**Kick-off memo: four-wheel drive robot platform**

University field groups keep asking us for a radio-controlled carrier for their cameras, probes and instruments. They want to start on their experiments, not on a chassis. They will drill it and bolt on their own gear, and their own technicians will look after it. We build to order, 40 a year.

**Load and pull**
- Carry 110 kg on a flat top of at least 350 x 550 mm.
- Tow a 1,200 kg instrument trailer on level, hard ground; 250 N keeps it rolling. Its hook needs an eye of at least 20 mm, and the tow point must take 1,600 N.

**Movement**
- Reach 14 km/h.
- Turn round in a 1.4 m lane without shunting, pass a 900 mm gate, and stay under 1 m long.
- Clear 120 mm of ground.
- Fully loaded, climb a 20 degree grass bank 5 m long, and stand on it with the power off.
- If it rolls onto its back unloaded, drive on.
- Run 20 minutes on grass with full load per charge.

**Electrics and safety**
- 24 V, 3,200 W rated input. It must take our 28.8 V, 5 A charger, which has a three-pin GX16 plug.
- Stop within 3 s of losing the radio signal.
- Anyone beside it can cut all drive power by hand.

**Handling and service**
- At most 130 kg with everything fitted, so that four people can lift it.
- Work in rain, mud and wet grass.
- A technician changes a failed wheel drive within an hour, with hand tools.

**Cost**
Parts and labour may cost 6,000 euros, for a selling price near 9,500.

We are a small machine shop with one welder and two fitters. No tool made for a single part may cost more than 3,000 euros.

## Design

### What 215 kg asks of each wheel

I allow 105 kg for the robot. With 110 kg of payload that is 2,110 N on four tyres. The pieces as drawn add up to nearer 115 kg, so the weight in these sums is 5 % low and must be corrected before release. The tyre radius (205 mm), wheelbase (438 mm) and track (660 mm) are settled below.

| Case | Working | Each wheel |
|---|---|---|
| Towing on the level | (250 + 5 % of 2,110) N x 0.205 m / 4 | 18 N m, steady |
| 20 degree bank | (721 + 99) N x 0.205 m / 4 | 42 N m, short |
| Turning on the spot, friction 0.8 | 0.8 x 2,110 N x 219 / (4 x 330) x 0.205 m | 57 N m, short |

On rough ground two diagonal wheels can carry everything: 1,050 N each, with 840 N sideways in a skid turn.

### Turning in a lane, driving on its back

Steered wheels are too wide in the turn. Even with all four steered to 30 degrees, the outer wheels run on a circle of 2.1 m. Driving the two sides at different speeds needs no steering parts and turns the robot within its own diagonal, 1.17 m. The price is tyre scrub and the 57 N m above.

To run inverted, the tyres must stand above the body. The body is 203 mm high with its floor at 143 mm. A 330 mm tyre would leave the deck 16 mm proud; a 410 mm tyre leaves 64 mm of clearance upside down. So I take 16 x 6.50-8 lug tyres.

### Four drives, tail to tail

| Layout | At the brief's limits | Result |
|---|---|---|
| One motor a side, with chains | 1.3 kW each; tensioners beside the batteries; one failure stops a whole side | loses on field repair |
| Worm gearbox at each wheel | about 70 % efficient against 90 %, so an estimated 25 minutes becomes 19 | loses on run time |
| Spur gears and one motor at each wheel | four equal units | chosen |

Each motor is a bought 24 V brushed unit of 650 W at 4,200 rpm. It gives 1.48 N m at 33 A and 4.45 N m at 95 A. Through 20:1 at 90 % that is 26 N m rated and 80 N m for 10 s, at 210 rpm.

One stage of 20:1 would need a 240-tooth gear, 360 mm across at module 1.5. Two stages, 15/75 at module 1 and 12/48 at module 1.5, both have 45 mm centres, which brings the motor back into line with the axle. Opposite motors then lie tail to tail with 4 mm between their brakes, and that sets the 406 mm body width.

The output tooth carries 80 N m / 36 mm = 2.2 kN, so the gears are case-hardened. The axle runs in two 6205 bearings 59 mm apart. I estimate 5.6 kN on the more heavily loaded one in the worst turn, against a static rating of 7.8 kN. At the hub's keyway the axle sees 225 N m / 1,250 mm³ = 180 MPa. This bending reverses with every turn of the wheel, and the sum leaves out the keyway's notch. The fatigue strength of the 42CrMo4 there has still to be worked out; if it falls short, the axle must be thicker.

A spring-applied brake of 2.5 N m on each motor gives 50 N m at the wheel, or 976 N in all. The bank needs 721 N.

Each drive is built on a milled gear plate, run on the bench, slid through a window in the side plate and held by four M8 screws.

### Plates for the drives, a steel frame for the weight

A folded sheet box is cheaper, but 4 mm sheet gives an M8 screw only 4 mm of thread. A 19 mm side plate takes the drive's 7 mm flange flush and leaves 12 mm of thread. A welded steel frame joins the side plates and carries batteries and trays.

The deck is 6 mm plate. With 1,080 N at its centre and supported edges it sags 0.0153 x 1,080 x 387² / 1.39 million = 1.8 mm. The battery strap lies 7 mm below and bows up about 3 mm. A 4 mm deck would sag 6 mm and touch it.

The tow bar takes 1,600 N x 368 mm / 4 = 147 N m. Counting only the 6 mm of steel beside the tow thread, that is 163 MPa in S355.

### Batteries that stay put upside down

Two sealed 12 V, 35 Ah lead-acid blocks give 840 Wh. Lithium would save weight, but costs several times as much, and the cost limit decides. The blocks drop into a cradle with flared lips. A strap with rubber pads presses each down with about 800 N, eight times its weight.

### Forty a year without dies

| Pieces | Material | Process | What it asks of the shape |
|---|---|---|---|
| Deck, end panels, strap | aluminium 6061-T6 | laser, drilled or countersunk | flat |
| Floor, trays | aluminium 5052-H32 | laser; trays folded | inner bend radius at least the thickness |
| Side and gear plates | aluminium 6061-T6 | milled | window corners of 9 mm radius or more |
| Frame | steel S235; tow bars S355 | sawn or laser cut, battery cradle folded, welded, powder coated | holes drilled before welding, alike on left and right pieces |
| Gear covers and cases | aluminium A356 | sand cast, machined | 1.5 degrees of draft |
| Gears, layshaft, seal sleeve | 16MnCr5 | turned, hobbed where toothed, hardened | room for the hob |
| Axle; hub | 42CrMo4; C45 | turned | steps that fall toward the ends |
| Insulating plate | phenolic laminate | sawn, tapped | plain block |
| Cable combs, lead guides | acetal | laser, drilled | flat |
| Bus bars | copper | sawn, drilled, tinned | straight |
| Pads; deck gasket | EPDM; foam | cut | flat |

A die for each casting would break the tooling limit. One cover pattern and one case pattern serve all four drives, because the right-hand units are the left-hand ones turned round.

Motors, brakes, wheels, bearings, seals, controllers, breakers, fuses and the radio are bought.

### Power, signals and stopping

Current runs from the batteries through a 250 A fuse, a key isolator in the rear panel and four 60 A breakers to one controller per motor. Main leads are 35 mm² and branches 10 mm². All motors are fixed in the body, so no cable crosses a moving joint. Combs and guides hold the leads. The charging socket sits in the rear panel beside the key, though its minus lead is longer there: in a side wall the hand would reach it through a gap of only 28 mm between the tyres.

Taking out the key cuts the drives and drops the brakes. A small board mixes throttle and steering. Without its pulses, the controllers open and the brakes drop.

### Building it and opening it

The frame comes first, then cable combs, floor, side plates, bench-tested drives, trays, end panels, batteries, wheels and deck. A drive comes out sideways after its wheel and four screws. Its plug lies under a tray, so the deck comes off and the tray may have to be loosened.

### Against the brief

| Target | Verdict |
|---|---|
| 110 kg | to be tested; deck and bearing figures above |
| Flat top 350 x 550 | met: 406 x 610 mm; over the battery strap only 4 mm is free below the deck, and 2 mm under full load, so users' screws must be short there |
| Trailer | pull met: 507 N steady against 355 N needed. Stopping is weak: 976 N on 1,415 kg needs about 15 m from full speed, so tow at walking pace |
| Tow point 1,600 N, 20 mm eye | bar 163 MPa, eye 25 mm; pull to be tested |
| 14 km/h | met: 16 km/h at rated load |
| Lane, gate, length | met: 1.17 m circle, 812 mm wide, 848 mm long |
| 120 mm clearance | met unloaded: 138 mm under the floor screws on unsquashed tyres. Under load it isn't shown: they may sink 18 mm at most, which is to be measured; if they sink more, they need more pressure or a stiffer casing |
| Climb the bank | to be tested; after 10 s the drives fall back to 26 N m, so it must not stop halfway |
| Stand on the bank | to be tested; the lighter pair slips first, and a tall load makes the robot slide sooner than the estimated 23 degrees |
| Drive on its back | clearance met for the bare deck, 64 mm; driving to be tested |
| 20 minutes | to be tested; estimate 25 |
| 24 V, 3,200 W | met: 4 x 33 A x 24 V = 3,170 W for the motors, and 28 W for the brakes |
| Charger | met: three-pin GX16 socket, 7 A against 5 A, in the rear panel, where the tyres stand 508 mm apart |
| Radio loss within 3 s | to be tested without a trailer; missed with one at full speed, where 976 N on 1,415 kg takes 6.5 s |
| Power cut by hand | met at a standstill, by the key; missed on the move, as the key sits at the rear between the tyres and there is no large stop button |
| 130 kg | to be weighed; the drawn pieces come to about 115 kg, and 10 kg over would still pass |
| Rain and mud | to be tested; seams are sealed, but the battery vents have only water-repellent mesh, so no hosing |
| Drive changed in an hour | to be tested; the covered plug is the slow step |
| 6,000 euros | not costed; served by lead-acid batteries, brushed motors, shared castings and no wheel sensors. Parts, labour and the two casting patterns, each limited to 3,000 euros, have to be priced before release |

Changing a battery or a fuse also means taking out ten deck screws.

### Runaways, and hands by the tyres

These changes are not in the model below yet; all four hold up its release.

- Large stop buttons, reached from any side clear of the tyres, must open a contactor in the main lead. Their place has to be worked out, less than 64 mm above the deck.
- A switch at the tow eye must hold the robot to 5 km/h with a trailer: 1.4 m/s x 1,415 kg / 976 N = 2.0 s.
- After 10 s on the bank, 507 N and 99 N of drag do not hold 721 N. If the wheels then stall, the controllers must drop the brakes; whether the bought ones can sense it is to be tested.
- The load's greatest height must be worked out against sliding and against tipping in a brake stop, then tested on the bank.

design.py (build123d, millimetres) builds the pieces and their assembly, and ends with product, the parts list, where each made piece names the folder of its shop programs. Its other words: bodies: what moves as one, the first standing still; joins: how the copies of a body hold; joints: a tree, each at 0 in the pose drawn; couples: gears, screws, belts and cables; rolls: how it runs on the floor; cables: drawn only; order: each copy with the way it comes from, and how far; show: about six seconds of the product at work; along: threaded on before the wire is fixed; carries: the load of its use; yearly: how many are made in a year; spec: the ratings, loads, sizes and flows of such a product; drives: what moves each axis; tools: tool points with their payload; tolerances: datums, sizes and fits that matter, by piece. Part 1 of 3:

FILE: design.py
"""Super Mega Bot: a skid-steer carrier with four geared wheel drives in an aluminium box on a welded steel frame.

The front is at -y, so the robot's own left is +x.
"""
import math

from build123d import *


# Stance
AXLE_Z, WHEELBASE, TRACK = 205, 438, 660
BODY_W, BODY_L, BOTTOM = 406, 610, 143
SIDE_H, SIDE_T, PANEL_T, FLOOR_T, FLOOR_R = 195, 19, 6, 3, 2
GASKET_T, GASKET_GAP, GASKET_W = 3, 2, 18
TOP = BOTTOM + SIDE_H
DECK_Z = TOP + GASKET_GAP
INNER_X, INNER_Y = BODY_W / 2 - SIDE_T, BODY_L / 2 - PANEL_T
SEAM = 0.5  # round the end panels and the floor, filled with sealant
PANEL_W = 2 * (INNER_X - SEAM)
SPACER = (10, 5.3, GASKET_GAP)  # the deck's screws clamp through these, which leave the gasket squeezed by a third

# Screws in the skin
CLEAR = {3: 3.4, 4: 4.5, 5: 5.5, 6: 6.6, 8: 9}
SINK = {5: 11.2}  # ISO 10642 heads
LOCK_WASHER = (10.8, 5.4, 1.8)  # DIN 25201 wedge-locking pair, under the short screws of floor and trays
DECK_SCREW_Y, DECK_END_INSET, DECK_THREAD = (-285, -95, 95, 285), 13, 15
DECK_SCREWS = [(s * (BODY_W - SIDE_T) / 2, y) for s in (1, -1) for y in DECK_SCREW_Y] + [(0, s * (BODY_L / 2 - DECK_END_INSET)) for s in (-1, 1)]
PANEL_X, LOW_ROW, HIGH_ROW = (-159, -63.5, 63.5, 159), 8, 170
FRONT_SCREWS = [(x, y) for y in (HIGH_ROW, LOW_ROW) for x in PANEL_X]
REAR_SCREWS = [(PANEL_X[0], HIGH_ROW), (0, HIGH_ROW), (PANEL_X[-1], HIGH_ROW), (PANEL_X[0], LOW_ROW), (PANEL_X[-1], LOW_ROW)]
TOW_HOLE, TOW_THREAD, TOW_DEPTH, TOW_BAR_THREAD = 12, 10, 20, 14
SWITCH_X, KEY_Y, TOGGLE_Y = -100, 117, 55
KEY_NECK, KEY_SCREW, KEY_TURN, TOGGLE_BUSH = 22, 17, 90, 12

# Welded frame
TUBE, TUBE_WALL, TUBE_R, END_RAIL_H = 25, 2, 3, 40
FLAT_W, FLAT_T, TOW_BAR_W, TOW_BAR_H = 25, 6, 30, 16
CRADLE_T, CRADLE_R, BEARER_W, UPRIGHT_H, LIP_L, LIP_FLARE = 3, 3, 25, 20, 17, 25
FLOOR_Z = BOTTOM + FLOOR_T
RAIL_X, RAIL_Z = INNER_X - TUBE / 2, TOP - END_RAIL_H + TUBE / 2
RAIL_TOP = RAIL_Z + TUBE / 2
TOP_RAIL_L, LOW_RAIL_L = 2 * (INNER_Y - TUBE), 2 * (INNER_Y - TOW_BAR_W)
POST_Y, POST_Z = 122, FLOOR_Z + FLAT_T
POST_L = TOP - END_RAIL_H - POST_Z
POST_SCREW_Z, RAIL_SCREW_Y, FLOOR_SCREW_Y = 185, (-200, 0, 200), (-240, -80, 80, 240)
TOW_BAR_Y, TOW_BAR_END = INNER_Y - TOW_BAR_W / 2, 7  # each end has a screw and a dowel, so far from its middle
RIVET_NUT = {5: (7, 9.5), 6: (9, 11.5)}  # hole, length as set; the bulge behind the wall is left off
POWER_TRAY_NUTS, STRAP_NUTS, RADIO_TRAY_NUTS = (-235, -85), (35, 85), (175, 235)
RAIL_NUTS = POWER_TRAY_NUTS + STRAP_NUTS + RADIO_TRAY_NUTS
RAIL_HOLES = sorted({s * y for y in RAIL_NUTS for s in (1, -1)})
END_RAIL_HOLES = sorted({x for x, y in FRONT_SCREWS + REAR_SCREWS})
FLOOR_SCREWS = [(s * RAIL_X, y) for s in (1, -1) for y in FLOOR_SCREW_Y]
FRAME_NUTS = [(y, RAIL_Z - AXLE_Z) for y in RAIL_SCREW_Y] + [(s * POST_Y, POST_SCREW_Z - AXLE_Z) for s in (-1, 1)]
FRAME_SCREWS = FRAME_NUTS + [(s * (TOW_BAR_Y + TOW_BAR_END), BOTTOM + LOW_ROW - AXLE_Z) for s in (-1, 1)]
FRAME_DOWELS = [(s * (TOW_BAR_Y - TOW_BAR_END), BOTTOM + LOW_ROW - AXLE_Z) for s in (-1, 1)]
FRAME_HOLE, CAP_SINK, CAP_SINK_DEPTH = 7, 11, 6.5  # for M6 cap screws
FRAME_DOWEL_L, FRAME_DOWEL_HOLE, FRAME_DOWEL_DEPTH = 20, 6.2, 11
POCKET_L, POCKET_H, POCKET_Y, POCKET_DEPTH, POCKET_R = 200, 128, 28, 13, 12  # lightens the side plate
PORT_D, PORT_AT = 16, (-140, 90)  # charging socket in the rear panel
AERIAL_D, AERIAL_PITCH, AERIAL_Y = 8, 1, 124  # one aerial on each side, just under the deck
VENT_D, VENT_PITCH, VENT_HOLES, VENTS = FRAME_HOLE, 10, 9, ((145, 125.5), (0, -25))  # battery gas leaves by the high row, air enters by the low one
VENT_FILTER = (96, 13, 1)

# A drive has z along its axle, outward from the side plate's outer face, and y up.
# Two spur stages, 5:1 and 4:1, bring the motor back into line with the wheel
FIRST_MODULE, PINION_TEETH, LAY_TEETH, FIRST_SHIFT = 1, 15, 75, 0.3
SECOND_MODULE, LAYSHAFT_TEETH, OUTPUT_TEETH, SECOND_SHIFT = 1.5, 12, 48, 0.4
BACKLASH = 0.08
CENTRES, LAY_ANGLE = SECOND_MODULE * (LAYSHAFT_TEETH + OUTPUT_TEETH) / 2, 135
LAY = (CENTRES * math.cos(math.radians(LAY_ANGLE)), CENTRES * math.sin(math.radians(LAY_ANGLE)))
PINION_PHASE = (LAY_ANGLE * PINION_TEETH + (LAY_ANGLE + 180) * LAY_TEETH - 180) % 360 / PINION_TEETH
BEARINGS = {"6205": (25, 52, 15, 33.6), "6001": (12, 28, 8, 17.1)}  # bore, outside, width, inner ring
NOSE_SEAL, MOTOR_SEAL = (35, 47, 7), (12, 22, 7)  # DIN 3760
KEYS = {"gear": (8, 7, 4, 25), "hub": (8, 7, 4, 45), "lay": (5, 5, 3, 16)}  # DIN 6885: width, height, depth in the shaft, length
LEAD_IN, PRESS, BEARING_FIT, SLIP = 0.5, 0.03, 0.01, 0.03
SEAT = {size: outside + 0.01 for size, (bore, outside, width, ring) in BEARINGS.items()}  # H7: the outer rings slide; the shafts are m5
END_PLAY = 0.2  # behind each shaft's inner bearing

# Gear plate: it makes a drive one unit, which four screws hold in a window of the side plate
WINDOW = ((62.5, -51.5, 30), (62.5, 78.5, 30), (-78.5, 78.5, 9), (-78.5, -10.5, 30), (-37.5, -51.5, 30))  # x, y and radius of each corner
REBATE = ((38, -57, 30), (82, -39, 10), (82, 97, 10), (-82, 97, 10), (-82, -39, 10), (-38, -57, 30))
FLANGE_T, FLANGE_PLAY, SPIGOT_PLAY = 7, 0.05, 0.5  # play on each side
DRIVE_SCREWS = [(s * 72, y) for s in (1, -1) for y in (87, -33)]
JACK_THREADS, GREASE_PLUGS = ((25, 48), (-24, -39)), ((-32, 66), (-65, 25))  # M6: screws in the first lift the cover off its dowels
AXLE_HOLE, LAY_HOLE, CASE_THREAD = 44, 28, 12.5

# Gear cover
BOX_W, BOX_H, BOX_Y, BOX_T, BOX_R, DRAFT = 112, 104, 7, 24, 5, 1.5
NOSE = ((86, 44), (67, 59), (59, 71))  # diameter and end of each step
BOSS_D = 37
COVER_SCREWS = [(s * x, y) for s in (1, -1) for x, y in ((50.5, 53.5), (50.5, 0), (40, -39.5))]
COVER_SEAT, COVER_NOTCH = 17, 13
GEAR_ROOM_D, GEAR_ROOM_Z, NOSE_LIP, NOSE_LIP_T = 79, 22, 44, 2
NOSE_BEARING_Z, LAY_BEARING_Z, LAY_RELIEF = 44, 29, 22
DOWELS, DOWEL_D, DOWEL_DRILL, DOWEL_L, DOWEL_DEPTH = ((44, 30), (-46, -27)), 6, 5.8, 32, 10
DOWEL_SLIP, DOWEL_POSITION = DOWEL_D + SLIP, 0.02  # the dowels are tight in the plate and slide in cover and case; each pair is reamed in the set-up of the bearing seats

# Gear case and motor
CASE_R, CASE_WALL, CASE_H, CASE_ROOM, CASE_FLANGE, CASE_SEAT, CASE_LUG = 45.5, 5, 30, 16, 11, 9, 7.5
CASE_SCREWS, CASE_SPOT = ((54, -19), (16, 60), (-69.5, 69.5), (-60, -16)), 12
MOTOR_D, MOTOR_L, MOTOR_PILOT, PILOT_DEPTH, PINION_HOLE = 100, 133, 40, 3.5, 19
MOTOR_SCREWS = ((33, 0), (0, 33), (-33, 0), (0, -33))
MOTOR_Z = -SIDE_T - CASE_H
SOCKET_R, SOCKET_Z, SOCKET_ANGLE, CORE_PITCH, BRAKE_PIN = 57, -109, 45, 10, 4.5
SOCKET_L, END_WALL, EARTH_R, TAIL_DEPTH = 20, 5, 42, 3  # the earth thread lies in the motor's end wall, behind the socket
SUPPRESSOR, SUPPRESSOR_FOOT, LEG_D = (16, 18, 12), (16, 10, 5), 1
ARMATURE_Z, ARMATURE_L = -26, 64
BRAKE_D, BRAKE_L, BRAKE_DISC, BRAKE_DISC_T = 72, 19, 54, 4
MOTOR_SHAFT, PINION_Z, PINION_FACE, PINION_L, PINION_HUB, PIN_D, PIN_Z = 8, -34, 14, 21, 13, 3, 17.5

# Shafts and gears
LAY_GEAR_Z, LAY_FACE, LAY_GEAR_L, LAY_HUB, HUB_ROOT = -33, 12, 19, 26, 1
LAY_D, LAY_COLLAR, LAY_COLLAR_L, LAY_PINION = 15, 19, 3, (1, 21)
LAY_START = -SIDE_T - CASE_ROOM - BEARINGS["6001"][2]
LAY_END = LAY_BEARING_Z + BEARINGS["6001"][2]
OUTPUT_GEAR_Z, OUTPUT_FACE, OUTPUT_GEAR_L, OUTPUT_HUB = 2, 18, 30, 46
AXLE_D, GEAR_SEAT, AXLE_COLLAR, AXLE_THREAD, AXLE_PITCH, AXLE_END = 25, 30, 33, 20, 1.5, 162
AXLE_START, AXLE_RECESS, AXLE_RECESS_DEPTH = -BEARINGS["6205"][2], 17, 4  # the motor's pinion reaches into the recess
AXLE_RELIEF, AXLE_RELIEF_L, THREAD_CHAMFER, CENTRE_DEPTH = 17.6, 4, 1.2, 3.5
SLEEVE_Z, SLEEVE_L, SLEEVE_NOSE = NOSE_BEARING_Z + BEARINGS["6205"][2], 10, 32
SEAL_Z = SLEEVE_Z + NOSE_LIP_T
KEY_Z = {"gear": 17, "hub": 100, "lay": -23.5}

# Hub, rim and tyre
WHEEL_Z = (TRACK - BODY_W) / 2
RIM_T, RIM_R, RIM_HALF, BEAD_R, BEAD_HALF, WELL_R = 2.5, 115, 72, 101.3, 63.5, 80  # 8 x 5.00 rim
HUB_Z, HUB_NECK, HUB_FILLET, HUB_EDGE, PILOT_PLAY = SLEEVE_Z + SLEEVE_L, 38, 6, 1, 0.2
HUB_FLANGE, HUB_FLANGE_T, HUB_PILOT, PILOT_L, STUD_CIRCLE, STUD_KNURL = 124, 10, 60, 6.5, 100, 13  # four-stud face, 60 on 100
HUB_FACE = WHEEL_Z - RIM_T - HUB_Z
HUB_L = HUB_FACE + PILOT_L
AXLE_SHOULDER = HUB_Z + HUB_L - 1
STUDS = [(s * STUD_CIRCLE / 2, 0) for s in (1, -1)] + [(0, s * STUD_CIRCLE / 2) for s in (1, -1)]
TYRE_R, SHOULDER_R, TREAD_W, TYRE_WALL = 205, 191, 141, 7
LUGS, LUG_SWEEP, LUG_W, LUG_OVERLAP = 18, 21, 15, 7
CASING = ((120, 69), (135, 74), (152, 75.5), (170, 72), (181, 60), (187, 35), (190, 0))  # radius, half width
SIDEWALL_RIBS = ((119.5, 67.5, 3), (*CASING[1], 0.7), (*CASING[2], 0.7))  # rim guard and two fine rings: radius, half width, own radius
TYRE_TURNS = (13, 19, 13, 8)
VALVE = (92, 0, 36)

# Batteries, trays and electrics
BATTERY, BATTERY_Y, BATTERY_GAP, TERMINAL, TERMINAL_H = (130, 195, 155), 60, 1, (40, 75), 3  # size U1
HANDLE, BOOT_WALL, BOOT_GRIP = (16, 110, 12), 1.5, 0.6
PAD_T, PAD_W, PAD_L = 3, 19, 254
TOP_PAD, TOP_PAD_X = (26, 60, 20), (-104, 0, 104)  # 50 Shore A, 4 thicker than their room: they press each battery down with about 800 N
BATTERY_Z = FLOOR_Z + CRADLE_T + PAD_T
CRADLE_X, CRADLE_Y = 134, 100  # half sizes; the largest BCI U1 is 132 x 197
STRAP_W, STRAP_T, STRAP_HOLE, STRAP_PITCH, STRAP_HOLES, STRAP_Z = 70, 10, 24, 52, 6, RAIL_TOP
TRAY_X, TRAY_EDGE = 152, 182
# From y, to y, underside, thickness, bend radius; the power tray's thicker sheet keeps its sway well above the motors' 70 Hz
POWER_TRAY, RADIO_TRAY = (-268, -75, 264, 3, 4), (163, 247, 286, 2, 2)
CHANNEL_X = (96, 32, -32, -96)
CONTROLLER, CONTROLLER_Y, POLE, POLE_Z, BRAKE_POLE_Z, SIGNAL_AT = (54, 70, 32), -120, 10, 26, 12, (0, 29)
CONTROLLER_FEET, SERVO_PLUG = ((-20, -25), (20, 25)), (9, 3.5)
INSULATOR, INSULATOR_Y = (288, 72, 12), -229
INSULATOR_FEET = [(x, y) for x in (-134, 134) for y in (-28, 6)]
BREAKER_Y, BREAKER_STUD, BREAKER_EAR, BREAKER_H = -245, 10, 16, 22
PLUS_BAR, MINUS_BAR, MINUS_BAR_Y, MAIN_X = (20, 3, -96, 144), (16, 10, -144, 116), -205, 135  # width, thickness, from x, to x
MINUS_BAR_FEET = (-74, 106)
FUSE_AT, FUSE_STUD, FUSE_H, FUSE_FEET = (10, 201), 30.5, 22, ((-15, 0), (15, 0))
FUSE_BLOCK_AT, FUSE_BLOCK_FEET, FUSE_WAY, FUSE_WAY_Z = (112, 204), ((-12, 0), (12, 0)), 9, 14
BOARD, BOARD_R, BOARD_AT, STANDOFF_L = (84, 56, 1.6), 2, (-98, 193), 8
BOARD_HOLES = [(x, y) for x in (-38, 38) for y in (-24, 24)]
BOARD_OUTPUTS = [(x, -22) for x in (22.5, 7.5, -7.5, -22.5)]
BOARD_SUPPLY, BOARD_SWITCH, BOARD_INHIBIT, BOARD_RADIO = (26, 22), (12, 22), (-3, 22), (-22, 22)
VH_PITCH, XH_PITCH, KK_PITCH = 3.96, 2.5, 2.54  # supply, toggle and inhibit each have a plug series of their own, so that none fits another's header
RECEIVER, RECEIVER_AT, RECEIVER_PLUGS, RECEIVER_COAX = (44, 20, 14), (-100, 235), (-4, 8), (-18, 18)
COMB_T, COMB_X, COMB_Z, COMB_SCREW_Z, COMB_HOLE, COMB_PILOT = 8, 134, (232, 296), (242, 286), 5, 3.3
WAY_X, THIN_Z, MAIN_Z, MOTOR_LEAD_Z = 144, 288, 272, 245
COMB_WAYS = ((THIN_Z, 10, 2.2), (MAIN_Z, 12, 9.5), (MOTOR_LEAD_Z, 17, 5))  # height, diameter, slot
GUIDE, GUIDE_SCREW, GUIDE_THREAD, GUIDE_Y = (20, 46, 10), 6, 10.2, (-100, -125)  # one on top of the power tray and one under it, at each side
GUIDE_PAIR, GUIDE_MAIN = (20, 15), (38, 11.5, 9.5)  # height, diameter, slot
ISOLATOR_STUD, ISOLATOR_DEPTH, LUG_REACH = 12, 27, 17
STUD_L, STUD_COLLAR, STUD_ROOT = 16, 3, 11
BAYONET_D, BAYONET_L, BAYONET_Z = 2.5, 15, 14
MAIN_D, BRANCH_D, PAIR_D, THIN_D, FINE_D = 11, 6, 3, 2.5, 1.6  # 35, 10, 2 x 0.25, 1.5 and 0.34 mm2

UP = (Align.CENTER, Align.CENTER, Align.MIN)
DOWN = (Align.CENTER, Align.CENTER, Align.MAX)


def half_section(*points):
    """The outline (radius, z) of a round piece."""
    with BuildSketch(Plane.XZ) as sketch:
        Polygon(*points, align=None)
    return sketch.sketch


def gear_outline(module, teeth, shift):
    """Involute teeth of 20 degrees with the root that a hob leaves; one tooth lies on +x."""
    alpha, pitch_r, nose = math.radians(20), module * teeth / 2, 0.3 * module
    base_r, tip_r = pitch_r * math.cos(alpha), pitch_r + module * (1 + shift)
    deep = 1.25 * module - nose - shift * module
    aside = math.pi * module / 4 - (1.25 * module - nose) * math.tan(alpha) - nose / math.cos(alpha) + BACKLASH / 2
    half_tooth = (math.pi / 2 + 2 * shift * math.tan(alpha) - BACKLASH / module) / teeth + math.tan(alpha) - alpha
    flank = []
    for beta in map(math.radians, (0, 35, 58, 70)):
        x, y = deep * math.tan(beta) + nose * math.sin(beta), pitch_r - deep - nose * math.cos(beta)
        flank.append((math.hypot(x, y), math.pi / teeth - math.atan2(x, y) + (deep * math.tan(beta) - aside) / pitch_r))
    form_r = flank[-1][0]
    for share in (0.2, 0.45, 0.7, 1):
        roll = math.acos(base_r / (form_r + share * (tip_r - form_r)))
        flank.append((base_r / math.cos(roll), half_tooth - math.tan(roll) + roll))
    edges = []
    for tooth in range(teeth):
        def at(r, angle):
            return r * math.cos(angle + math.tau * tooth / teeth), r * math.sin(angle + math.tau * tooth / teeth)
        rising, falling = [at(r, -a) for r, a in flank], [at(r, a) for r, a in reversed(flank)]
        root_r, root_angle = flank[0]
        edges += [Edge.make_spline([Vector(p) for p in rising]), Edge.make_three_point_arc(rising[-1], at(tip_r, 0), falling[0]),
                  Edge.make_spline([Vector(p) for p in falling]), Edge.make_three_point_arc(falling[-1], at(root_r, math.pi / teeth), at(root_r, math.tau / teeth - root_angle))]
    return Face(Wire(edges))


def tip_diameter(module, teeth, shift):
    return module * (teeth + 2 + 2 * shift)


def keyway_top(key, bore):
    width, height, depth, length = KEYS[key]
    return bore / 2 - depth + height + 0.3


def key_seat(key, shaft):
    """The round-ended seat of a parallel key, on the +x side of its shaft."""
    width, height, depth, length = KEYS[key]
    with BuildSketch(Plane.YZ.offset(shaft / 2 - depth)) as sketch:
        with Locations((0, KEY_Z[key])):
            SlotOverall(length, width, rotation=90)
    return sketch.sketch


def tube_section(width, height):
    with BuildSketch(Plane.YZ) as sketch:
        RectangleRounded(width, height, TUBE_R)
        RectangleRounded(width - 2 * TUBE_WALL, height - 2 * TUBE_WALL, TUBE_R - TUBE_WALL, mode=Mode.SUBTRACT)
    return sketch.sketch


def rivet_nut_hole(thread):
    hole = RIVET_NUT[thread][0]
    CounterSinkHole(hole / 2, hole / 2 + 0.5, TUBE_WALL + 1, 90)


def bored_seat(d, depth):
    """A flat-bottomed bore with a lead-in, at the current places."""
    Hole(d / 2, depth)
    Cone(d / 2, d / 2 + LEAD_IN, LEAD_IN, align=DOWN, mode=Mode.SUBTRACT)


def blind_thread(thread, depth):
    """A tapped hole at the current places, with its tap drill running on below."""
    pitch = {4: 0.7, 5: 0.8, 6: 1, 10: 1.5}[thread]
    Hole(thread / 2, depth)
    Hole((thread - pitch) / 2, depth + 3 * pitch)


def rounded_outline(corners, z=0, play=0):
    """A polygon with a radius at each corner, drawn in by play all round."""
    with BuildSketch(Plane.XY.offset(z)) as sketch:
        Polygon(*[(x, y) for x, y, radius in corners], align=None)
        for x, y, radius in corners:
            fillet(sketch.vertices().sort_by_distance((x, y, 0))[0], radius)
        if play:
            offset(amount=-play)
    return sketch.sketch


# ---- Skin

def make_deck():
    with BuildPart() as deck:
        with BuildSketch():
            RectangleRounded(BODY_W, BODY_L, 1.5)
        extrude(amount=PANEL_T)
        with Locations(*[(x, y, PANEL_T) for x, y in DECK_SCREWS]):
            CounterSinkHole(CLEAR[5] / 2, SINK[5] / 2, counter_sink_angle=90)
    return deck.part


def make_deck_gasket():
    with BuildPart() as gasket:
        with BuildSketch():
            RectangleRounded(BODY_W - 1, BODY_L - 1, 2)
            RectangleRounded(BODY_W - 1 - 2 * GASKET_W, BODY_L - 9 - 2 * GASKET_W, 5, mode=Mode.SUBTRACT)
            with Locations(*DECK_SCREWS):
                Circle(SPACER[0] / 2 + 0.2, mode=Mode.SUBTRACT)
        extrude(amount=GASKET_T)
    return gasket.part


def make_front_panel():
    with BuildPart() as panel:
        with BuildSketch():
            Rectangle(PANEL_W, SIDE_H, align=(Align.CENTER, Align.MIN))
        extrude(amount=PANEL_T)
        with Locations(*[(x, y, PANEL_T) for x, y in FRONT_SCREWS]):
            CounterSinkHole(CLEAR[5] / 2, SINK[5] / 2, counter_sink_angle=90)
        with Locations((0, LOW_ROW, PANEL_T)):  # second place for the tow eye
            Hole(TOW_HOLE / 2)
    return panel.part


def make_rear_panel():
    with BuildPart() as panel:
        with BuildSketch():
            Rectangle(PANEL_W, SIDE_H, align=(Align.CENTER, Align.MIN))
            with Locations((SWITCH_X, KEY_Y)):
                Circle(KEY_NECK / 2 + 0.25, mode=Mode.SUBTRACT)
            with Locations((SWITCH_X, TOGGLE_Y)):
                Circle(TOGGLE_BUSH / 2 + 0.25, mode=Mode.SUBTRACT)
            with Locations(PORT_AT):
                Circle(PORT_D / 2 + 0.25, mode=Mode.SUBTRACT)
        extrude(amount=PANEL_T)
        with Locations(*REAR_SCREWS, (SWITCH_X, KEY_Y + KEY_SCREW), (SWITCH_X, KEY_Y - KEY_SCREW)):
            Hole(CLEAR[5] / 2)
        with Locations((0, LOW_ROW)):
            Hole(TOW_HOLE / 2)
    return panel.part


def make_floor():
    with BuildPart() as floor:
        with BuildSketch():
            RectangleRounded(PANEL_W, LOW_RAIL_L - 2 * SEAM, FLOOR_R)
            with Locations(*FLOOR_SCREWS):
                Circle(CLEAR[6] / 2, mode=Mode.SUBTRACT)
        extrude(amount=FLOOR_T)
    return floor.part


def make_floor_seal():
    with BuildPart() as seal:
        with BuildSketch():
            Rectangle(2 * INNER_X, LOW_RAIL_L)
            RectangleRounded(PANEL_W, LOW_RAIL_L - 2 * SEAM, FLOOR_R, mode=Mode.SUBTRACT)
        extrude(amount=FLOOR_T)
    return seal.part


def make_panel_seal():  # fills the seam between a panel and a bright strip
    with BuildPart() as seal:
        Box(SEAM, SIDE_H, PANEL_T, align=(Align.CENTER, Align.MIN, Align.MIN))
    return seal.part


def make_vent_filter():
    with BuildPart() as patch:
        with BuildSketch():
            RectangleRounded(*VENT_FILTER[:2], 2)
        extrude(amount=VENT_FILTER[2])
    return patch.part


def make_side_plate():
    """Carries two drives; its milled and polished ends are the bright strips at the body's corners."""
    with BuildPart() as plate:
        with BuildSketch():
            with Locations((0, BOTTOM - AXLE_Z)):
                Rectangle(BODY_L, SIDE_H, align=(Align.CENTER, Align.MIN))
        extrude(amount=-SIDE_T)
        for s in (-1, 1):
            extrude(Pos(s * WHEELBASE / 2, 0) * rounded_outline(REBATE), FLANGE_T, dir=(0, 0, -1), mode=Mode.SUBTRACT)
            extrude(Pos(s * WHEELBASE / 2, 0) * rounded_outline(WINDOW), SIDE_T, dir=(0, 0, -1), mode=Mode.SUBTRACT)
        chamfer([edge for mouth in plate.faces().sort_by(Axis.Z)[-1].inner_wires() for edge in mouth.edges()], LEAD_IN)
        with Locations((-WHEELBASE / 2, 0), (WHEELBASE / 2, 0)):
            with Locations(*DRIVE_SCREWS):
                Hole(8 / 2)
        with BuildSketch(Plane.XY.offset(-SIDE_T)):
            with Locations((0, POCKET_Y)):
                RectangleRounded(POCKET_L, POCKET_H, POCKET_R)
        extrude(amount=POCKET_DEPTH, mode=Mode.SUBTRACT)
        with Locations(*FRAME_SCREWS):
            CounterBoreHole(FRAME_HOLE / 2, CAP_SINK / 2, CAP_SINK_DEPTH)
        with Locations(*[Plane((x, y, -SIDE_T), z_dir=(0, 0, -1)) for x, y in FRAME_DOWELS]):
            bored_seat(FRAME_DOWEL_HOLE, FRAME_DOWEL_DEPTH)
        with Locations((0, AERIAL_Y)):
            Hole(AERIAL_D / 2)
        with Locations(*VENTS):
            with GridLocations(VENT_PITCH, 0, VENT_HOLES, 1):
                Hole(VENT_D / 2)
        with Locations(*[Plane((x, TOP - AXLE_Z, -SIDE_T / 2), z_dir=(0, 1, 0)) for x in DECK_SCREW_Y]):
            blind_thread(5, DECK_THREAD)
    return plate.part


# ---- Frame

def make_top_rail():
    with BuildPart() as rail:
        extrude(tube_section(TUBE, TUBE), TOP_RAIL_L / 2, both=True)
        with Locations(*[(x, 0, TUBE / 2) for x in RAIL_HOLES]):
            rivet_nut_hole(5)
        with Locations(*[Plane((x, -TUBE / 2, 0), z_dir=(0, -1, 0)) for x in RAIL_SCREW_Y]):
            rivet_nut_hole(6)
    return rail.part


END_RAIL_ROW = BOTTOM + HIGH_ROW - (TOP - END_RAIL_H / 2)
END_RAIL_DECK = DECK_END_INSET - PANEL_T - TUBE / 2


def make_end_rail():
    with BuildPart() as rail:
        extrude(tube_section(TUBE, END_RAIL_H), INNER_X, both=True)
        with Locations((0, END_RAIL_DECK, END_RAIL_H / 2)):
            rivet_nut_hole(5)
        with Locations(*[Plane((x, -TUBE / 2, END_RAIL_ROW), z_dir=(0, -1, 0)) for x in END_RAIL_HOLES]):
            rivet_nut_hole(5)
    return rail.part


def make_post():
    with BuildPart() as post:
        extrude(tube_section(TUBE, TUBE), POST_L)
        with Locations((POST_SCREW_Z - POST_Z, 0, TUBE / 2)):
            rivet_nut_hole(6)
        with Locations(*[Plane((z - POST_Z, 0, 0), z_dir=(0, 1, 0)) for z in COMB_SCREW_Z]):
            Hole(COMB_PILOT / 2)
    return post.part


def make_low_rail():
    with BuildPart() as rail:
        Box(LOW_RAIL_L, FLAT_W, FLAT_T)
        with Locations(*[(x, 0) for x in FLOOR_SCREW_Y]):
            Hole(5 / 2)
    return rail.part


def make_tow_bar():
    with BuildPart() as bar:
        Box(2 * INNER_X, TOW_BAR_W, TOW_BAR_H)
        with Locations(Plane.XZ.offset(TOW_BAR_W / 2)):
            blind_thread(TOW_THREAD, TOW_DEPTH)
            with Locations(*[(x, 0) for x in PANEL_X]):
                blind_thread(5, TOW_BAR_THREAD)
        with Locations(*[Plane((s * INNER_X, -TOW_BAR_END, 0), z_dir=(s, 0, 0)) for s in (1, -1)]):
            blind_thread(6, TOW_BAR_THREAD)
        with Locations(*[Plane((s * INNER_X, TOW_BAR_END, 0), z_dir=(s, 0, 0)) for s in (1, -1)]):
            CounterSinkHole(DOWEL_D / 2, DOWEL_D / 2 + LEAD_IN, FRAME_DOWEL_DEPTH, 90)
            with Locations(Plane((0, 0, -FRAME_DOWEL_DEPTH), z_dir=(0, 0, -1))):  # the drill's point
                Cone(DOWEL_DRILL / 2, 0, 0.3 * DOWEL_DRILL, align=UP, mode=Mode.SUBTRACT)
    return bar.part


def cradle_section(*foot):
    """A folded strip whose inner face stands on y = 0; its lip flares toward -y and leads the battery in."""
    flare = math.radians(LIP_FLARE)
    with BuildSketch(Plane.YZ) as sketch:
        with BuildLine():
            FilletPolyline(*foot, (-CRADLE_T / 2, UPRIGHT_H), (-CRADLE_T / 2 - LIP_L * math.sin(flare), UPRIGHT_H + LIP_L * math.cos(flare)), radius=CRADLE_R + CRADLE_T / 2)
        trace(line_width=CRADLE_T)
    return sketch.sketch


def make_battery_bearer():
    with BuildPart() as bearer:
        extrude(cradle_section((BEARER_W, -CRADLE_T / 2), (-CRADLE_T / 2, -CRADLE_T / 2)), INNER_X - FLAT_W, both=True)
    return bearer.part


def make_battery_stop():
    with BuildPart() as stop:
        extrude(cradle_section((-CRADLE_T / 2, 0)), CRADLE_Y, both=True)
        chamfer(stop.edges().filter_by(Axis.Y).group_by(Axis.Z)[0], CRADLE_R)  # clears the bearers' bends
    return stop.part


# ---- Drive

def make_gear_plate():
    with BuildPart() as plate:
        extrude(rounded_outline(REBATE, play=FLANGE_PLAY), FLANGE_T, dir=(0, 0, -1))
        extrude(rounded_outline(WINDOW, play=SPIGOT_PLAY), SIDE_T, dir=(0, 0, -1))
        chamfer(plate.edges().group_by(Axis.Z)[0], LEAD_IN)
        with Locations((0, 0)):  # seat of the inner 6205 bearing
            bored_seat(SEAT["6205"], END_PLAY - AXLE_START)
            Hole(AXLE_HOLE / 2)
        with Locations(LAY):
            Hole(LAY_HOLE / 2)
        with Locations(*DOWELS):
            CounterSinkHole(DOWEL_D / 2, DOWEL_D / 2 + LEAD_IN, counter_sink_angle=90)
        with Locations(*DRIVE_SCREWS):
            Hole(CLEAR[8] / 2)
        with Locations(*COVER_SCREWS, *JACK_THREADS, *GREASE_PLUGS):
            Hole(6 / 2)
        with Locations(*[Plane((x, y, -SIDE_T), z_dir=(0, 0, -1)) for x, y in CASE_SCREWS]):
            blind_thread(6, CASE_THREAD)
    return plate.part


def cover_casting(stock=0):
    """The gear cover's outside as cast, with stock under its joint face."""
    slope = math.tan(math.radians(DRAFT))
    (d1, z1), (d2, z2), (d3, z3) = NOSE
    with BuildPart() as casting:
        with BuildSketch(Plane.XY.offset(-stock)):
            with Locations((0, BOX_Y)):
                RectangleRounded(BOX_W + 2 * stock * slope, BOX_H + 2 * stock * slope, BOX_R + stock * slope)
        extrude(amount=BOX_T + stock, taper=DRAFT)
        fillet(casting.edges().group_by(Axis.Z)[-1], 1)
        with BuildSketch(Plane.XZ) as nose:
            Polygon((0, BOX_T), (d1 / 2, BOX_T), (d1 / 2 - (z1 - BOX_T) * slope, z1), (d2 / 2, z1), (d2 / 2 - (z2 - z1) * slope, z2),
                    (d3 / 2, z2), (d3 / 2 - (z3 - z2) * slope, z3), (0, z3), align=None)
            corners = nose.vertices().filter_by(lambda v: v.X > 0 and v.Y > BOX_T)
            fillet(corners.filter_by(lambda v: abs(v.Y - z2) < 1), 1.5)
            fillet(nose.vertices().filter_by(lambda v: v.X > 0 and min(abs(v.Y - z1), abs(v.Y - z3)) < 0.01), 3)
        revolve(axis=Axis.Z)
        with BuildPart() as boss:
            with Locations((*LAY, BOX_T)):
                Cone(BOSS_D / 2, BOSS_D / 2 - (z1 - 1 - BOX_T) * slope, z1 - 1 - BOX_T, align=UP)
            fillet(boss.edges().sort_by(Axis.Z)[-1], 2)
    return casting.part


def gear_room(stock=0):
    with BuildPart() as room:
        with BuildSketch(Plane.XY.offset(-stock)):
            Circle(GEAR_ROOM_D / 2 + stock * math.tan(math.radians(DRAFT)))
        extrude(amount=GEAR_ROOM_Z + stock, taper=DRAFT)
        fillet(room.edges().sort_by(Axis.Z)[-1], 3)
    return room.part


def make_gear_cover():
    nose_bore, lay_bore, seal_r, end = SEAT["6205"] / 2, SEAT["6001"] / 2, NOSE_SEAL[1] / 2, NOSE[-1][1]
    with BuildPart() as cover:
        add(cover_casting())
        add(gear_room(), mode=Mode.SUBTRACT)
        # Seats of the 6205 bearing and of the 35 x 47 x 7 seal, which is changed from outside
        revolve(half_section((0, 0), (nose_bore + LEAD_IN, 0), (nose_bore + LEAD_IN, NOSE_BEARING_Z - 1), (nose_bore, NOSE_BEARING_Z - LEAD_IN), (nose_bore, SLEEVE_Z),
                             (NOSE_LIP / 2, SLEEVE_Z), (NOSE_LIP / 2, SEAL_Z), (seal_r, SEAL_Z), (seal_r, end - LEAD_IN), (seal_r + LEAD_IN, end), (0, end)),
                Axis.Z, mode=Mode.SUBTRACT)
        with Locations(Plane(LAY, z_dir=(0, 0, -1))):  # seat of the 6001 bearing
            Hole(lay_bore + LEAD_IN, LAY_BEARING_Z - 1)
            Hole(LAY_RELIEF / 2, LAY_END + 1)
            with Locations((0, 0, 1 - LAY_BEARING_Z)):
                bored_seat(2 * lay_bore, LAY_END - LAY_BEARING_Z + 1)
        with Locations(*[Plane(at, z_dir=(0, 0, -1)) for at in DOWELS]):
            bored_seat(DOWEL_SLIP, DOWEL_DEPTH)
            Hole(DOWEL_DRILL / 2, DOWEL_DEPTH + 1)
        with Locations(*[(x, y, BOX_T) for x, y in COVER_SCREWS]):  # the heads lie in notches along the rim
            CounterBoreHole(CLEAR[6] / 2, COVER_NOTCH / 2, BOX_T - COVER_SEAT)
    return cover.part


def case_outline(radius, z):
    """A slot round the motor's axis and the layshaft."""
    with BuildSketch(Plane.XY.offset(z)) as sketch:
        with Locations((LAY[0] / 2, LAY[1] / 2)):
            SlotCenterToCenter(CENTRES, 2 * radius, rotation=LAY_ANGLE)
    return sketch.sketch


def case_casting(stock=0):
    """The gear case's outside as cast, joint face at z = 0, with stock on that face and on the motor face."""
    slope = math.tan(math.radians(DRAFT))
    with BuildPart() as casting:
        extrude(case_outline(CASE_R + stock * slope, stock), -CASE_H - 2 * stock, taper=DRAFT)
        for x, y in CASE_SCREWS + DOWELS:
            along = min(max((x * LAY[0] + y * LAY[1]) / CENTRES ** 2, 0), 1)
            with BuildSketch(Plane.XY.offset(stock)):
                SlotArc(Edge.make_line((x, y), (along * LAY[0], along * LAY[1])), 2 * (CASE_LUG + stock * slope))
            extrude(amount=CASE_FLANGE + stock, dir=(0, 0, -1), taper=DRAFT)
    return casting.part


def case_room(stock=0):
    with BuildPart() as room:
        extrude(case_outline(CASE_R - CASE_WALL + stock * math.tan(math.radians(DRAFT)), stock), -CASE_ROOM - stock, taper=DRAFT)
        fillet(room.edges().group_by(Axis.Z)[0], 3)
    return room.part


def make_gear_case():
    depth = BEARINGS["6001"][2] + END_PLAY
    with BuildPart() as case:
        add(case_casting())
        add(case_room(), mode=Mode.SUBTRACT)
        with Locations((*LAY, -CASE_ROOM)):  # seat of the 6001 bearing
            bored_seat(SEAT["6001"], depth)
            Hole(LAY_RELIEF / 2, depth + 1)
        with Locations(*[(x, y, -CASE_ROOM) for x, y in MOTOR_SCREWS]):
            CounterBoreHole(CLEAR[6] / 2, CAP_SINK / 2, CAP_SINK_DEPTH)
        with Locations(*DOWELS):
            CounterSinkHole(DOWEL_SLIP / 2, DOWEL_SLIP / 2 + LEAD_IN, counter_sink_angle=90)
        with Locations(*[Plane((x, y, -CASE_FLANGE), z_dir=(0, 0, -1)) for x, y in CASE_SCREWS]):
            CounterBoreHole(CLEAR[6] / 2, CASE_SPOT / 2, CASE_FLANGE - CASE_SEAT)
        with Locations(Plane((0, 0, -CASE_H), z_dir=(0, 0, -1))):  # motor pilot and seat of the 12 x 22 x 7 seal
            bored_seat(MOTOR_PILOT, PILOT_DEPTH)
            Hole(PINION_HOLE / 2)
            with Locations((0, 0, -PILOT_DEPTH)):
                bored_seat(*MOTOR_SEAL[1:])
    return case.part


def bore_section(bore, length):
    """A bore with a lead-in at each end."""
    r = bore / 2
    return half_section((0, 0), (r + LEAD_IN, 0), (r, LEAD_IN), (r, length - LEAD_IN), (r + LEAD_IN, length), (0, length))


def hub_section(d, start, end, root=0):
    """A gear's hub, with a radius at its root."""
    with BuildSketch(Plane.XZ) as sketch:
        Polygon((0, start), (d / 2, start), (d / 2, end - LEAD_IN), (d / 2 - LEAD_IN, end), (0, end), align=None)
        if root:
            with Locations((d / 2 + root, start + root)):
                Rectangle(root, root, align=Align.MAX)
                Circle(root, mode=Mode.SUBTRACT)
    return sketch.sketch


def make_motor_pinion():
    with BuildPart() as pinion:
        extrude(gear_outline(FIRST_MODULE, PINION_TEETH, FIRST_SHIFT), PINION_FACE, dir=(0, 0, 1))
        revolve(hub_section(PINION_HUB, PINION_FACE, PINION_L), Axis.Z)
        revolve(bore_section(MOTOR_SHAFT, PINION_L), Axis.Z, mode=Mode.SUBTRACT)
        with Locations(Plane((0, 0, PIN_Z), z_dir=(1, 0, 0))):
            Hole(PIN_D / 2)
    return pinion.part


def make_lay_gear():
    with BuildPart() as gear:
        extrude(gear_outline(FIRST_MODULE, LAY_TEETH, -FIRST_SHIFT), LAY_FACE, dir=(0, 0, 1))
        revolve(hub_section(LAY_HUB, LAY_FACE, LAY_GEAR_L, HUB_ROOT), Axis.Z)
        revolve(bore_section(LAY_D, LAY_GEAR_L), Axis.Z, mode=Mode.SUBTRACT)
        Box(keyway_top("lay", LAY_D), KEYS["lay"][0], LAY_GEAR_L, align=(Align.MIN, Align.CENTER, Align.MIN), mode=Mode.SUBTRACT)
    return gear.part


def make_output_gear():
    with BuildPart() as gear:
        extrude(gear_outline(SECOND_MODULE, OUTPUT_TEETH, -SECOND_SHIFT), OUTPUT_FACE, dir=(0, 0, 1))
        revolve(hub_section(OUTPUT_HUB, OUTPUT_FACE, OUTPUT_GEAR_L, HUB_ROOT), Axis.Z)
        revolve(bore_section(GEAR_SEAT, OUTPUT_GEAR_L), Axis.Z, mode=Mode.SUBTRACT)
        Box(keyway_top("gear", GEAR_SEAT), KEYS["gear"][0], OUTPUT_GEAR_L, align=(Align.MIN, Align.CENTER, Align.MIN), mode=Mode.SUBTRACT)
    return gear.part


def centre_holes(start, end):
    """The shaft is turned and ground between these."""
    with Locations(Plane((0, 0, start)), Plane((0, 0, end), z_dir=(0, 0, -1))):
        Cone(CENTRE_DEPTH * math.tan(math.radians(30)), 0, CENTRE_DEPTH, align=UP, mode=Mode.SUBTRACT)


def make_layshaft():
    journal, seat, body, collar = (BEARINGS["6001"][0] + BEARING_FIT) / 2, (LAY_D + PRESS) / 2, LAY_D / 2, LAY_COLLAR / 2
    shoulder, gear_end = -SIDE_T - CASE_ROOM, LAY_GEAR_Z + LAY_GEAR_L
    with BuildPart() as shaft:
        revolve(half_section((0, LAY_START), (journal - LEAD_IN, LAY_START), (journal, LAY_START + LEAD_IN), (journal, shoulder), (seat - LEAD_IN, shoulder), (seat, shoulder + LEAD_IN),
                             (seat, gear_end), (collar, gear_end), (collar, gear_end + LAY_COLLAR_L), (body, gear_end + LAY_COLLAR_L), (body, LAY_BEARING_Z),
                             (journal, LAY_BEARING_Z), (journal, LAY_END - LEAD_IN), (journal - LEAD_IN, LAY_END), (0, LAY_END)), Axis.Z)
        extrude(Pos(0, 0, LAY_PINION[0]) * gear_outline(SECOND_MODULE, LAYSHAFT_TEETH, SECOND_SHIFT), LAY_PINION[1] - LAY_PINION[0], dir=(0, 0, 1))
        extrude(key_seat("lay", LAY_D), LAY_D, mode=Mode.SUBTRACT)
        centre_holes(LAY_START, LAY_END)
    return shaft.part


def make_axle():
    seat, journal, hub, thread, relief = (GEAR_SEAT + PRESS) / 2, (AXLE_D + BEARING_FIT) / 2, (AXLE_D - SLIP) / 2, AXLE_THREAD / 2, AXLE_RELIEF / 2
    gear_end, thread_start, floor = OUTPUT_GEAR_Z + OUTPUT_GEAR_L, AXLE_SHOULDER + AXLE_RELIEF_L, AXLE_START + AXLE_RECESS_DEPTH
    with BuildPart() as axle:
        revolve(half_section((0, floor), (AXLE_RECESS / 2, floor), (AXLE_RECESS / 2, AXLE_START), (journal - LEAD_IN, AXLE_START), (journal, AXLE_START + LEAD_IN), (journal, 0),
                             (seat - LEAD_IN, 0), (seat, LEAD_IN), (seat, gear_end), (AXLE_COLLAR / 2, gear_end), (AXLE_COLLAR / 2, NOSE_BEARING_Z), (journal, NOSE_BEARING_Z),
                             (journal, SLEEVE_Z), (hub, SLEEVE_Z), (hub, AXLE_SHOULDER - LEAD_IN), (hub - LEAD_IN, AXLE_SHOULDER), (relief, AXLE_SHOULDER), (relief, thread_start),
                             (thread, thread_start), (thread, AXLE_END - THREAD_CHAMFER), (thread - THREAD_CHAMFER, AXLE_END), (0, AXLE_END)), Axis.Z)
        extrude(key_seat("gear", GEAR_SEAT), AXLE_D, mode=Mode.SUBTRACT)
        extrude(key_seat("hub", AXLE_D), AXLE_D, mode=Mode.SUBTRACT)
        centre_holes(floor, AXLE_END)
    return axle.part


def make_seal_sleeve():  # the lip seal runs on it, and it carries the hub nut's clamp to the bearing
    r = NOSE_SEAL[0] / 2
    with BuildPart() as sleeve:
        revolve(half_section((0, 0), (SLEEVE_NOSE / 2, 0), (r, r - SLEEVE_NOSE / 2), (r, SLEEVE_L - LEAD_IN), (r - LEAD_IN, SLEEVE_L), (0, SLEEVE_L)), Axis.Z)
        revolve(bore_section(AXLE_D, SLEEVE_L), Axis.Z, mode=Mode.SUBTRACT)
    return sleeve.part


def make_hub():
    neck, flange, pilot, back, edge = HUB_NECK / 2, HUB_FLANGE / 2, (HUB_PILOT - PILOT_PLAY) / 2, HUB_FACE - HUB_FLANGE_T, HUB_EDGE
    with BuildPart() as hub:
        with BuildSketch(Plane.XZ) as section:
            Polygon((0, 0), (neck - LEAD_IN, 0), (neck, LEAD_IN), (neck, back), (flange - edge, back), (flange, back + edge), (flange, HUB_FACE - edge), (flange - edge, HUB_FACE),
                    (pilot, HUB_FACE), (pilot, HUB_L - edge), (pilot - edge, HUB_L), (0, HUB_L), align=None)
            fillet(section.vertices().sort_by_distance((neck, back, 0))[0], HUB_FILLET)
        revolve(axis=Axis.Z)
        revolve(bore_section(AXLE_D, HUB_L), Axis.Z, mode=Mode.SUBTRACT)
        Box(keyway_top("hub", AXLE_D), KEYS["hub"][0], HUB_L, align=(Align.MIN, Align.CENTER, Align.MIN), mode=Mode.SUBTRACT)
        with Locations(*STUDS):
            Hole(STUD_KNURL / 2)
    return hub.part


# ---- Battery hold, trays, bars and board

STRAP_SCREWS = [(s * RAIL_X, y - BATTERY_Y) for s in (1, -1) for y in STRAP_NUTS]


def make_battery_strap():
    with BuildPart() as strap:
        with BuildSketch():
            RectangleRounded(2 * TRAY_EDGE, STRAP_W, 4)
            with GridLocations(STRAP_PITCH, 0, STRAP_HOLES, 1):
                Circle(STRAP_HOLE / 2, mode=Mode.SUBTRACT)
            with Locations(*STRAP_SCREWS):
                Circle(CLEAR[5] / 2, mode=Mode.SUBTRACT)
        extrude(amount=STRAP_T)
    return strap.part


def make_battery_pad():
    with BuildPart() as pad:
        with BuildSketch():
            RectangleRounded(PAD_L, PAD_W, 2)
        extrude(amount=PAD_T)
    return pad.part


def make_strap_pad():
    with BuildPart() as pad:
        with BuildSketch():
            RectangleRounded(*TOP_PAD[:2], 3)
        extrude(amount=TOP_PAD[2])
    return pad.part

def tray_section(tray):
    """A hat section that hangs between the top rails; its underside is z = 0."""
    start, end, underside, thickness, bend = tray
    drop, inner = RAIL_TOP - underside, TRAY_X - thickness
    lower = [(TRAY_X, 0), (TRAY_X, drop), (TRAY_EDGE, drop)]
    upper = [(TRAY_EDGE, drop + thickness), (inner, drop + thickness), (inner, thickness)]
    with BuildSketch(Plane.XZ.offset(-start)) as sketch:
        Polygon(*lower, *upper, *[(-x, z) for x, z in reversed(lower + upper)], align=None)
        for corners, radius in (((lower[1], upper[2]), bend), ((lower[0], upper[1]), bend + thickness)):
            fillet([sketch.vertices().sort_by_distance((s * x, z, 0))[0] for x, z in corners for s in (1, -1)], radius)
    return sketch.sketch


def shifted(points, at):
    return [(x + at[0], y + at[1]) for x, y in points]


CONTROLLER_SCREWS = [p for x in CHANNEL_X for p in shifted(CONTROLLER_FEET, (x, CONTROLLER_Y))]
POWER_TRAY_SCREWS = CONTROLLER_SCREWS + shifted(INSULATOR_FEET, (0, INSULATOR_Y))
GUIDE_SCREWS = [[(s * MAIN_X + e * GUIDE_SCREW, y) for s in (1, -1) for e in (1, -1)] for y in GUIDE_Y]
RADIO_TRAY_SCREWS = shifted(FUSE_FEET, FUSE_AT) + shifted(FUSE_BLOCK_FEET, FUSE_BLOCK_AT)
STANDOFFS, STANDOFF_D = shifted(BOARD_HOLES, BOARD_AT), 4.2
BREAKER_SCREWS = [(x + POLE + s * BREAKER_EAR, BREAKER_Y - INSULATOR_Y) for x in CHANNEL_X for s in (1, -1)]
INSULATOR_HOLES = INSULATOR_FEET + BREAKER_SCREWS + [(x, MINUS_BAR_Y - INSULATOR_Y) for x in MINUS_BAR_FEET]
PLUS_BAR_HOLES = [x + POLE for x in CHANNEL_X] + [MAIN_X]
MINUS_BAR_HOLES = [x - POLE for x in CHANNEL_X] + [-MAIN_X]


def make_power_tray():
    with BuildPart() as tray:
        extrude(tray_section(POWER_TRAY), POWER_TRAY[1] - POWER_TRAY[0], dir=(0, 1, 0))
        with Locations(*[(s * RAIL_X, y) for s in (1, -1) for y in POWER_TRAY_NUTS]):
            Hole(CLEAR[6] / 2)
        with Locations(*POWER_TRAY_SCREWS, *GUIDE_SCREWS[0], *GUIDE_SCREWS[1]):
            Hole(CLEAR[4] / 2)
    return tray.part


def make_radio_tray():
    with BuildPart() as tray:
        extrude(tray_section(RADIO_TRAY), RADIO_TRAY[1] - RADIO_TRAY[0], dir=(0, 1, 0))
        with Locations(*[(s * RAIL_X, y) for s in (1, -1) for y in RADIO_TRAY_NUTS]):
            Hole(CLEAR[6] / 2)
        with Locations(*RADIO_TRAY_SCREWS):
            Hole(CLEAR[4] / 2)
        with Locations(*STANDOFFS):
            Hole(STANDOFF_D / 2)
    return tray.part


def make_insulating_plate():
    with BuildPart() as plate:
        Box(*INSULATOR, align=UP)
        with Locations(*INSULATOR_HOLES):
            Hole(4 / 2)
    return plate.part


def make_plus_bar():
    width, thickness, start, end = PLUS_BAR
    with BuildPart() as bar:
        with Locations(((start + end) / 2, 0)):
            Box(end - start, width, thickness, align=UP)
        with Locations(*[(x, 0) for x in PLUS_BAR_HOLES]):
            Hole(CLEAR[6] / 2)
    return bar.part


def make_minus_bar():
    width, thickness, start, end = MINUS_BAR
    with BuildPart() as bar:
        with Locations(((start + end) / 2, 0)):
            Box(end - start, width, thickness, align=UP)
        with Locations(*[(x, 0) for x in MINUS_BAR_HOLES]):
            Hole(6 / 2)
        with Locations(*[(x, 0) for x in MINUS_BAR_FEET]):
            Hole(CLEAR[4] / 2)
    return bar.part


def make_cable_comb():
    """The cables are pushed in through its slots, which are a little narrower than the cables."""
    with BuildPart() as comb:
        with BuildSketch():
            with Locations((COMB_X, COMB_Z[0])):
                RectangleRounded(INNER_X - 3 - COMB_X, COMB_Z[1] - COMB_Z[0], 2, align=Align.MIN)
            for z, d, slot in COMB_WAYS:
                with Locations((WAY_X, z)):
                    Circle(d / 2, mode=Mode.SUBTRACT)
                    Rectangle(WAY_X - COMB_X, slot, align=(Align.MAX, Align.CENTER), mode=Mode.SUBTRACT)
            with Locations(*[(RAIL_X, z) for z in COMB_SCREW_Z]):
                Circle(COMB_HOLE / 2, mode=Mode.SUBTRACT)
        extrude(amount=COMB_T)
    return comb.part


def make_lead_guide():
    """Takes the weight of a main lead, or of a front motor's pair, off its terminals."""
    (width, height, thickness), (main_y, main_d, slot), (pair_y, pair_d) = GUIDE, GUIDE_MAIN, GUIDE_PAIR
    with BuildPart() as guide:
        with BuildSketch():
            RectangleRounded(width, height, 1, align=(Align.CENTER, Align.MIN))
            with Locations((0, main_y)):
                Circle(main_d / 2, mode=Mode.SUBTRACT)
                Rectangle(slot, height, align=(Align.CENTER, Align.MIN), mode=Mode.SUBTRACT)
            with Locations((0, pair_y)):
                Circle(pair_d / 2, mode=Mode.SUBTRACT)
        extrude(amount=thickness)
        with Locations(*[Plane((s * GUIDE_SCREW, 0, thickness / 2), z_dir=(0, -1, 0)) for s in (1, -1)]):
            blind_thread(4, GUIDE_THREAD)
    return guide.part


def make_mixer_board():
    with BuildPart() as board:
        with BuildSketch():
            RectangleRounded(*BOARD[:2], BOARD_R)
            with Locations(*BOARD_HOLES):
                Circle(3.2 / 2, mode=Mode.SUBTRACT)
        extrude(amount=BOARD[2])
    return board.part


# ---- Bought: wheel

def make_tyre():
    with BuildPart() as lug:
        for share, foot in ((0, 184), (0.25, 184), (0.5, 182), (0.75, 177), (1, 162)):
            across = -LUG_OVERLAP + share * (TREAD_W / 2 + LUG_OVERLAP)
            crown = TYRE_R - (TYRE_R - SHOULDER_R) * (2 * across / TREAD_W) ** 2
            flare = (crown - foot) / 4
            with BuildSketch(Plane.XY.offset(across).rotated((0, 0, LUG_SWEEP * (1 - share)))):
                Polygon((foot, -LUG_W / 2 - flare), (crown, -LUG_W / 2), (crown, LUG_W / 2), (foot, LUG_W / 2 + flare), align=None)
        loft()
        shoulder = [Plane((SHOULDER_R - 2, s * 5, TREAD_W / 2 - 2), z_dir=(1, 0.2 * s, 0.6)) for s in (1, -1)]
        with Locations(*shoulder, Rot(0, 0, 8) * Location(Plane((196, 0, 41), z_dir=(1, 0, 0.2)))):  # vent whiskers
            Cylinder(0.6, 8, align=UP)
    bead = [(BEAD_R, BEAD_HALF - 12), (BEAD_R, BEAD_HALF), (RIM_R - 2, BEAD_HALF), CASING[0]]
    lining = [(BEAD_R + 14, BEAD_HALF - 9)] + [(r - TYRE_WALL * k, a - TYRE_WALL * (1 - k * k) ** 0.5) for (r, a), k in zip(CASING[1:], (0, 0, 0.45, 0.85, 0.98, 1))]
    with BuildPart() as tyre:
        with BuildSketch(Plane.XZ):
            with BuildLine():
                Polyline(lining[0], *bead)
                Polyline(*[(r, -a) for r, a in (lining[0], *bead)])
                for wall in (CASING, lining):
                    Spline(*wall, *[(r, -a) for r, a in wall[-2::-1]])
            make_face()
            for r, across, size in SIDEWALL_RIBS:
                with Locations((r, across), (r, -across)):
                    Circle(size)
        revolve(axis=Axis.Z)
        with PolarLocations(0, LUGS):
            add(lug.part)
        with PolarLocations(0, LUGS, 180 / LUGS):
            add(lug.part.mirror(Plane.XY))
    return tyre.part


def make_rim():
    """Two pressed halves, back to back."""
    with BuildPart() as rim:
        with BuildSketch(Plane.XZ):
            with BuildLine():
                FilletPolyline((HUB_PILOT / 2, 0), (WELL_R, 0), (WELL_R + 4, 32), (BEAD_R, 42), (BEAD_R, BEAD_HALF), (RIM_R, BEAD_HALF), (RIM_R, RIM_HALF), radius=5)
                offset(amount=RIM_T, side=Side.LEFT)
            make_face()
        revolve(axis=Axis.Z)
        mirror(about=Plane.XY)
        with Locations(*STUDS):
            Hole(12.5 / 2)
        with Locations(Plane(VALVE, z_dir=(-1, 0, 1.7))):
            Cylinder(11.3 / 2, 16, mode=Mode.SUBTRACT)
    return rim.part


def make_valve():  # TR412
    with BuildPart() as valve:
        revolve(half_section((0, -6), (7.5, -6), (7.5, -0.7), (5.65, -0.7), (5.65, 2), (7, 2), (4.5, 12), (3.8, 12), (3.8, 17), (4.5, 17), (4.5, 27), (0, 27)), Axis.Z)
    return valve.part


def make_wheel_stud():
    knurl = (STUD_KNURL + PRESS) / 2  # its ribs stand 0.2 higher and cut into the hub
    with BuildPart() as stud:
        revolve(half_section((0, -4), (9, -4), (9, 0), (knurl, 0), (knurl, 8), (6, 8.5), (6, 33), (5, 34), (0, 34)), Axis.Z)
    return stud.part


# ---- Bought: motor with its brake, bearings, seals, keys

def make_motor_stator():
    r, shaft = MOTOR_D / 2, MOTOR_SEAL[0] / 2 + 0.03
    with BuildPart() as stator:
        revolve(half_section((shaft, 3), (MOTOR_PILOT / 2 - 0.5, 3), (MOTOR_PILOT / 2 - 0.02, 2.5), (MOTOR_PILOT / 2 - 0.02, 0), (r - 3, 0), (r, -3), (r, -18), (r - 0.8, -18),
                             (r - 0.8, SOCKET_Z), (r, SOCKET_Z), (r, 4 - MOTOR_L), (r - 4, -MOTOR_L), (shaft, -MOTOR_L), (shaft, 14 - MOTOR_L),
                             (16, 14 - MOTOR_L), (16, END_WALL - MOTOR_L), (r - 5, END_WALL - MOTOR_L), (r - 5, -16), (shaft, -16)), Axis.Z)
        with BuildSketch(Plane.XY.offset(ARMATURE_Z)):  # four magnets
            Circle(r - 5)
            Circle(r - 13, mode=Mode.SUBTRACT)
            Rectangle(MOTOR_D, 12, mode=Mode.SUBTRACT)
            Rectangle(12, MOTOR_D, mode=Mode.SUBTRACT)
        extrude(amount=-ARMATURE_L)
        with Locations((0, 0, SOCKET_Z)):  # brush holders
            with PolarLocations(32, 4):
                Box(27, 10, 12)
        with Locations((0, 0, 11 - MOTOR_L)):  # vents
            with PolarLocations(r - 3, 7, SOCKET_ANGLE + 45, 315):
                Box(8, 22, 10, mode=Mode.SUBTRACT)
        with Locations((0, 0, SOCKET_Z)):  # keyed socket for motor and brake
            with PolarLocations(SOCKET_R, 1, SOCKET_ANGLE):
                Box(18, 24, SOCKET_L, align=DOWN)
                extrude(Pos(0, 0, SOCKET_Z) * Rot(0, 0, SOCKET_ANGLE) * Pos(SOCKET_R, 0) * plug_outline(), 10, dir=(0, 0, -1), mode=Mode.SUBTRACT)
        with Locations(*MOTOR_SCREWS):
            Hole(6 / 2, 15)
        with Locations(Rot(0, 0, SOCKET_ANGLE)):
            with Locations(Plane((EARTH_R, 0, -MOTOR_L), z_dir=(0, 0, -1))):
                Hole(4 / 2, END_WALL + 1)
            with Locations(*[Plane((SOCKET_R, s * CORE_PITCH / 2, SOCKET_Z - SOCKET_L), z_dir=(0, 0, -1)) for s in (1, -1)]):  # solder tails of the two brush contacts
                Hole(LEG_D / 2 + 0.05, TAIL_DEPTH + 0.5)
    return stator.part


def make_suppressor():
    """Its foot earths it to the motor's end wall; its two wire legs are soldered to the brushes' contacts."""
    with BuildPart() as suppressor:
        with Locations((SOCKET_R, 0)):
            Box(*SUPPRESSOR, align=DOWN)
        fillet(suppressor.edges().filter_by(Axis.Z), 2)
        with Locations((EARTH_R - SUPPRESSOR_FOOT[1] / 2, 0)):
            Box(*SUPPRESSOR_FOOT, align=(Align.MIN, Align.CENTER, Align.MAX))
        with Locations((EARTH_R, 0)):
            Hole(CLEAR[4] / 2)
        with Locations(*[(SOCKET_R, s * CORE_PITCH / 2) for s in (1, -1)]):
            Cylinder(LEG_D / 2, MOTOR_L + SOCKET_Z - SOCKET_L + TAIL_DEPTH, align=UP)
    return suppressor.part


def make_motor_brake():
    """Springs press its plate on the rotor's disc unless its coil is fed. The lever frees it for pushing, and is one with the body."""
    r, room, deep = BRAKE_D / 2, BRAKE_DISC / 2 + 1, BRAKE_DISC_T + 0.4
    with BuildPart() as brake:
        revolve(half_section((room, 0), (r, 0), (r, 1 - BRAKE_L), (r - 1, -BRAKE_L), (10, -BRAKE_L), (10, -deep), (room, -deep)), Axis.Z)
        with Locations((0, 0, -BRAKE_L / 2)):
            with PolarLocations(r + 5, 1, SOCKET_ANGLE + 180):
                Box(16, 12, 3)
    return brake.part


def plug_outline(tight=0):
    with BuildSketch() as sketch:
        Rectangle(14 + tight, 2 * CORE_PITCH + tight)
        chamfer(sketch.vertices().group_by(Axis.Y)[-1], 2)
    return sketch.sketch


def make_motor_plug():
    with BuildPart() as plug:
        extrude(plug_outline(PRESS), 22)
        with Locations(*[(0, s * CORE_PITCH / 2, 22) for s in (1, -1)]):
            Hole(BRANCH_D / 2 + 0.1, 10)
        with Locations((BRAKE_PIN, 0, 22)):
            Hole(PAIR_D / 2 + 0.1, 10)
    return plug.part
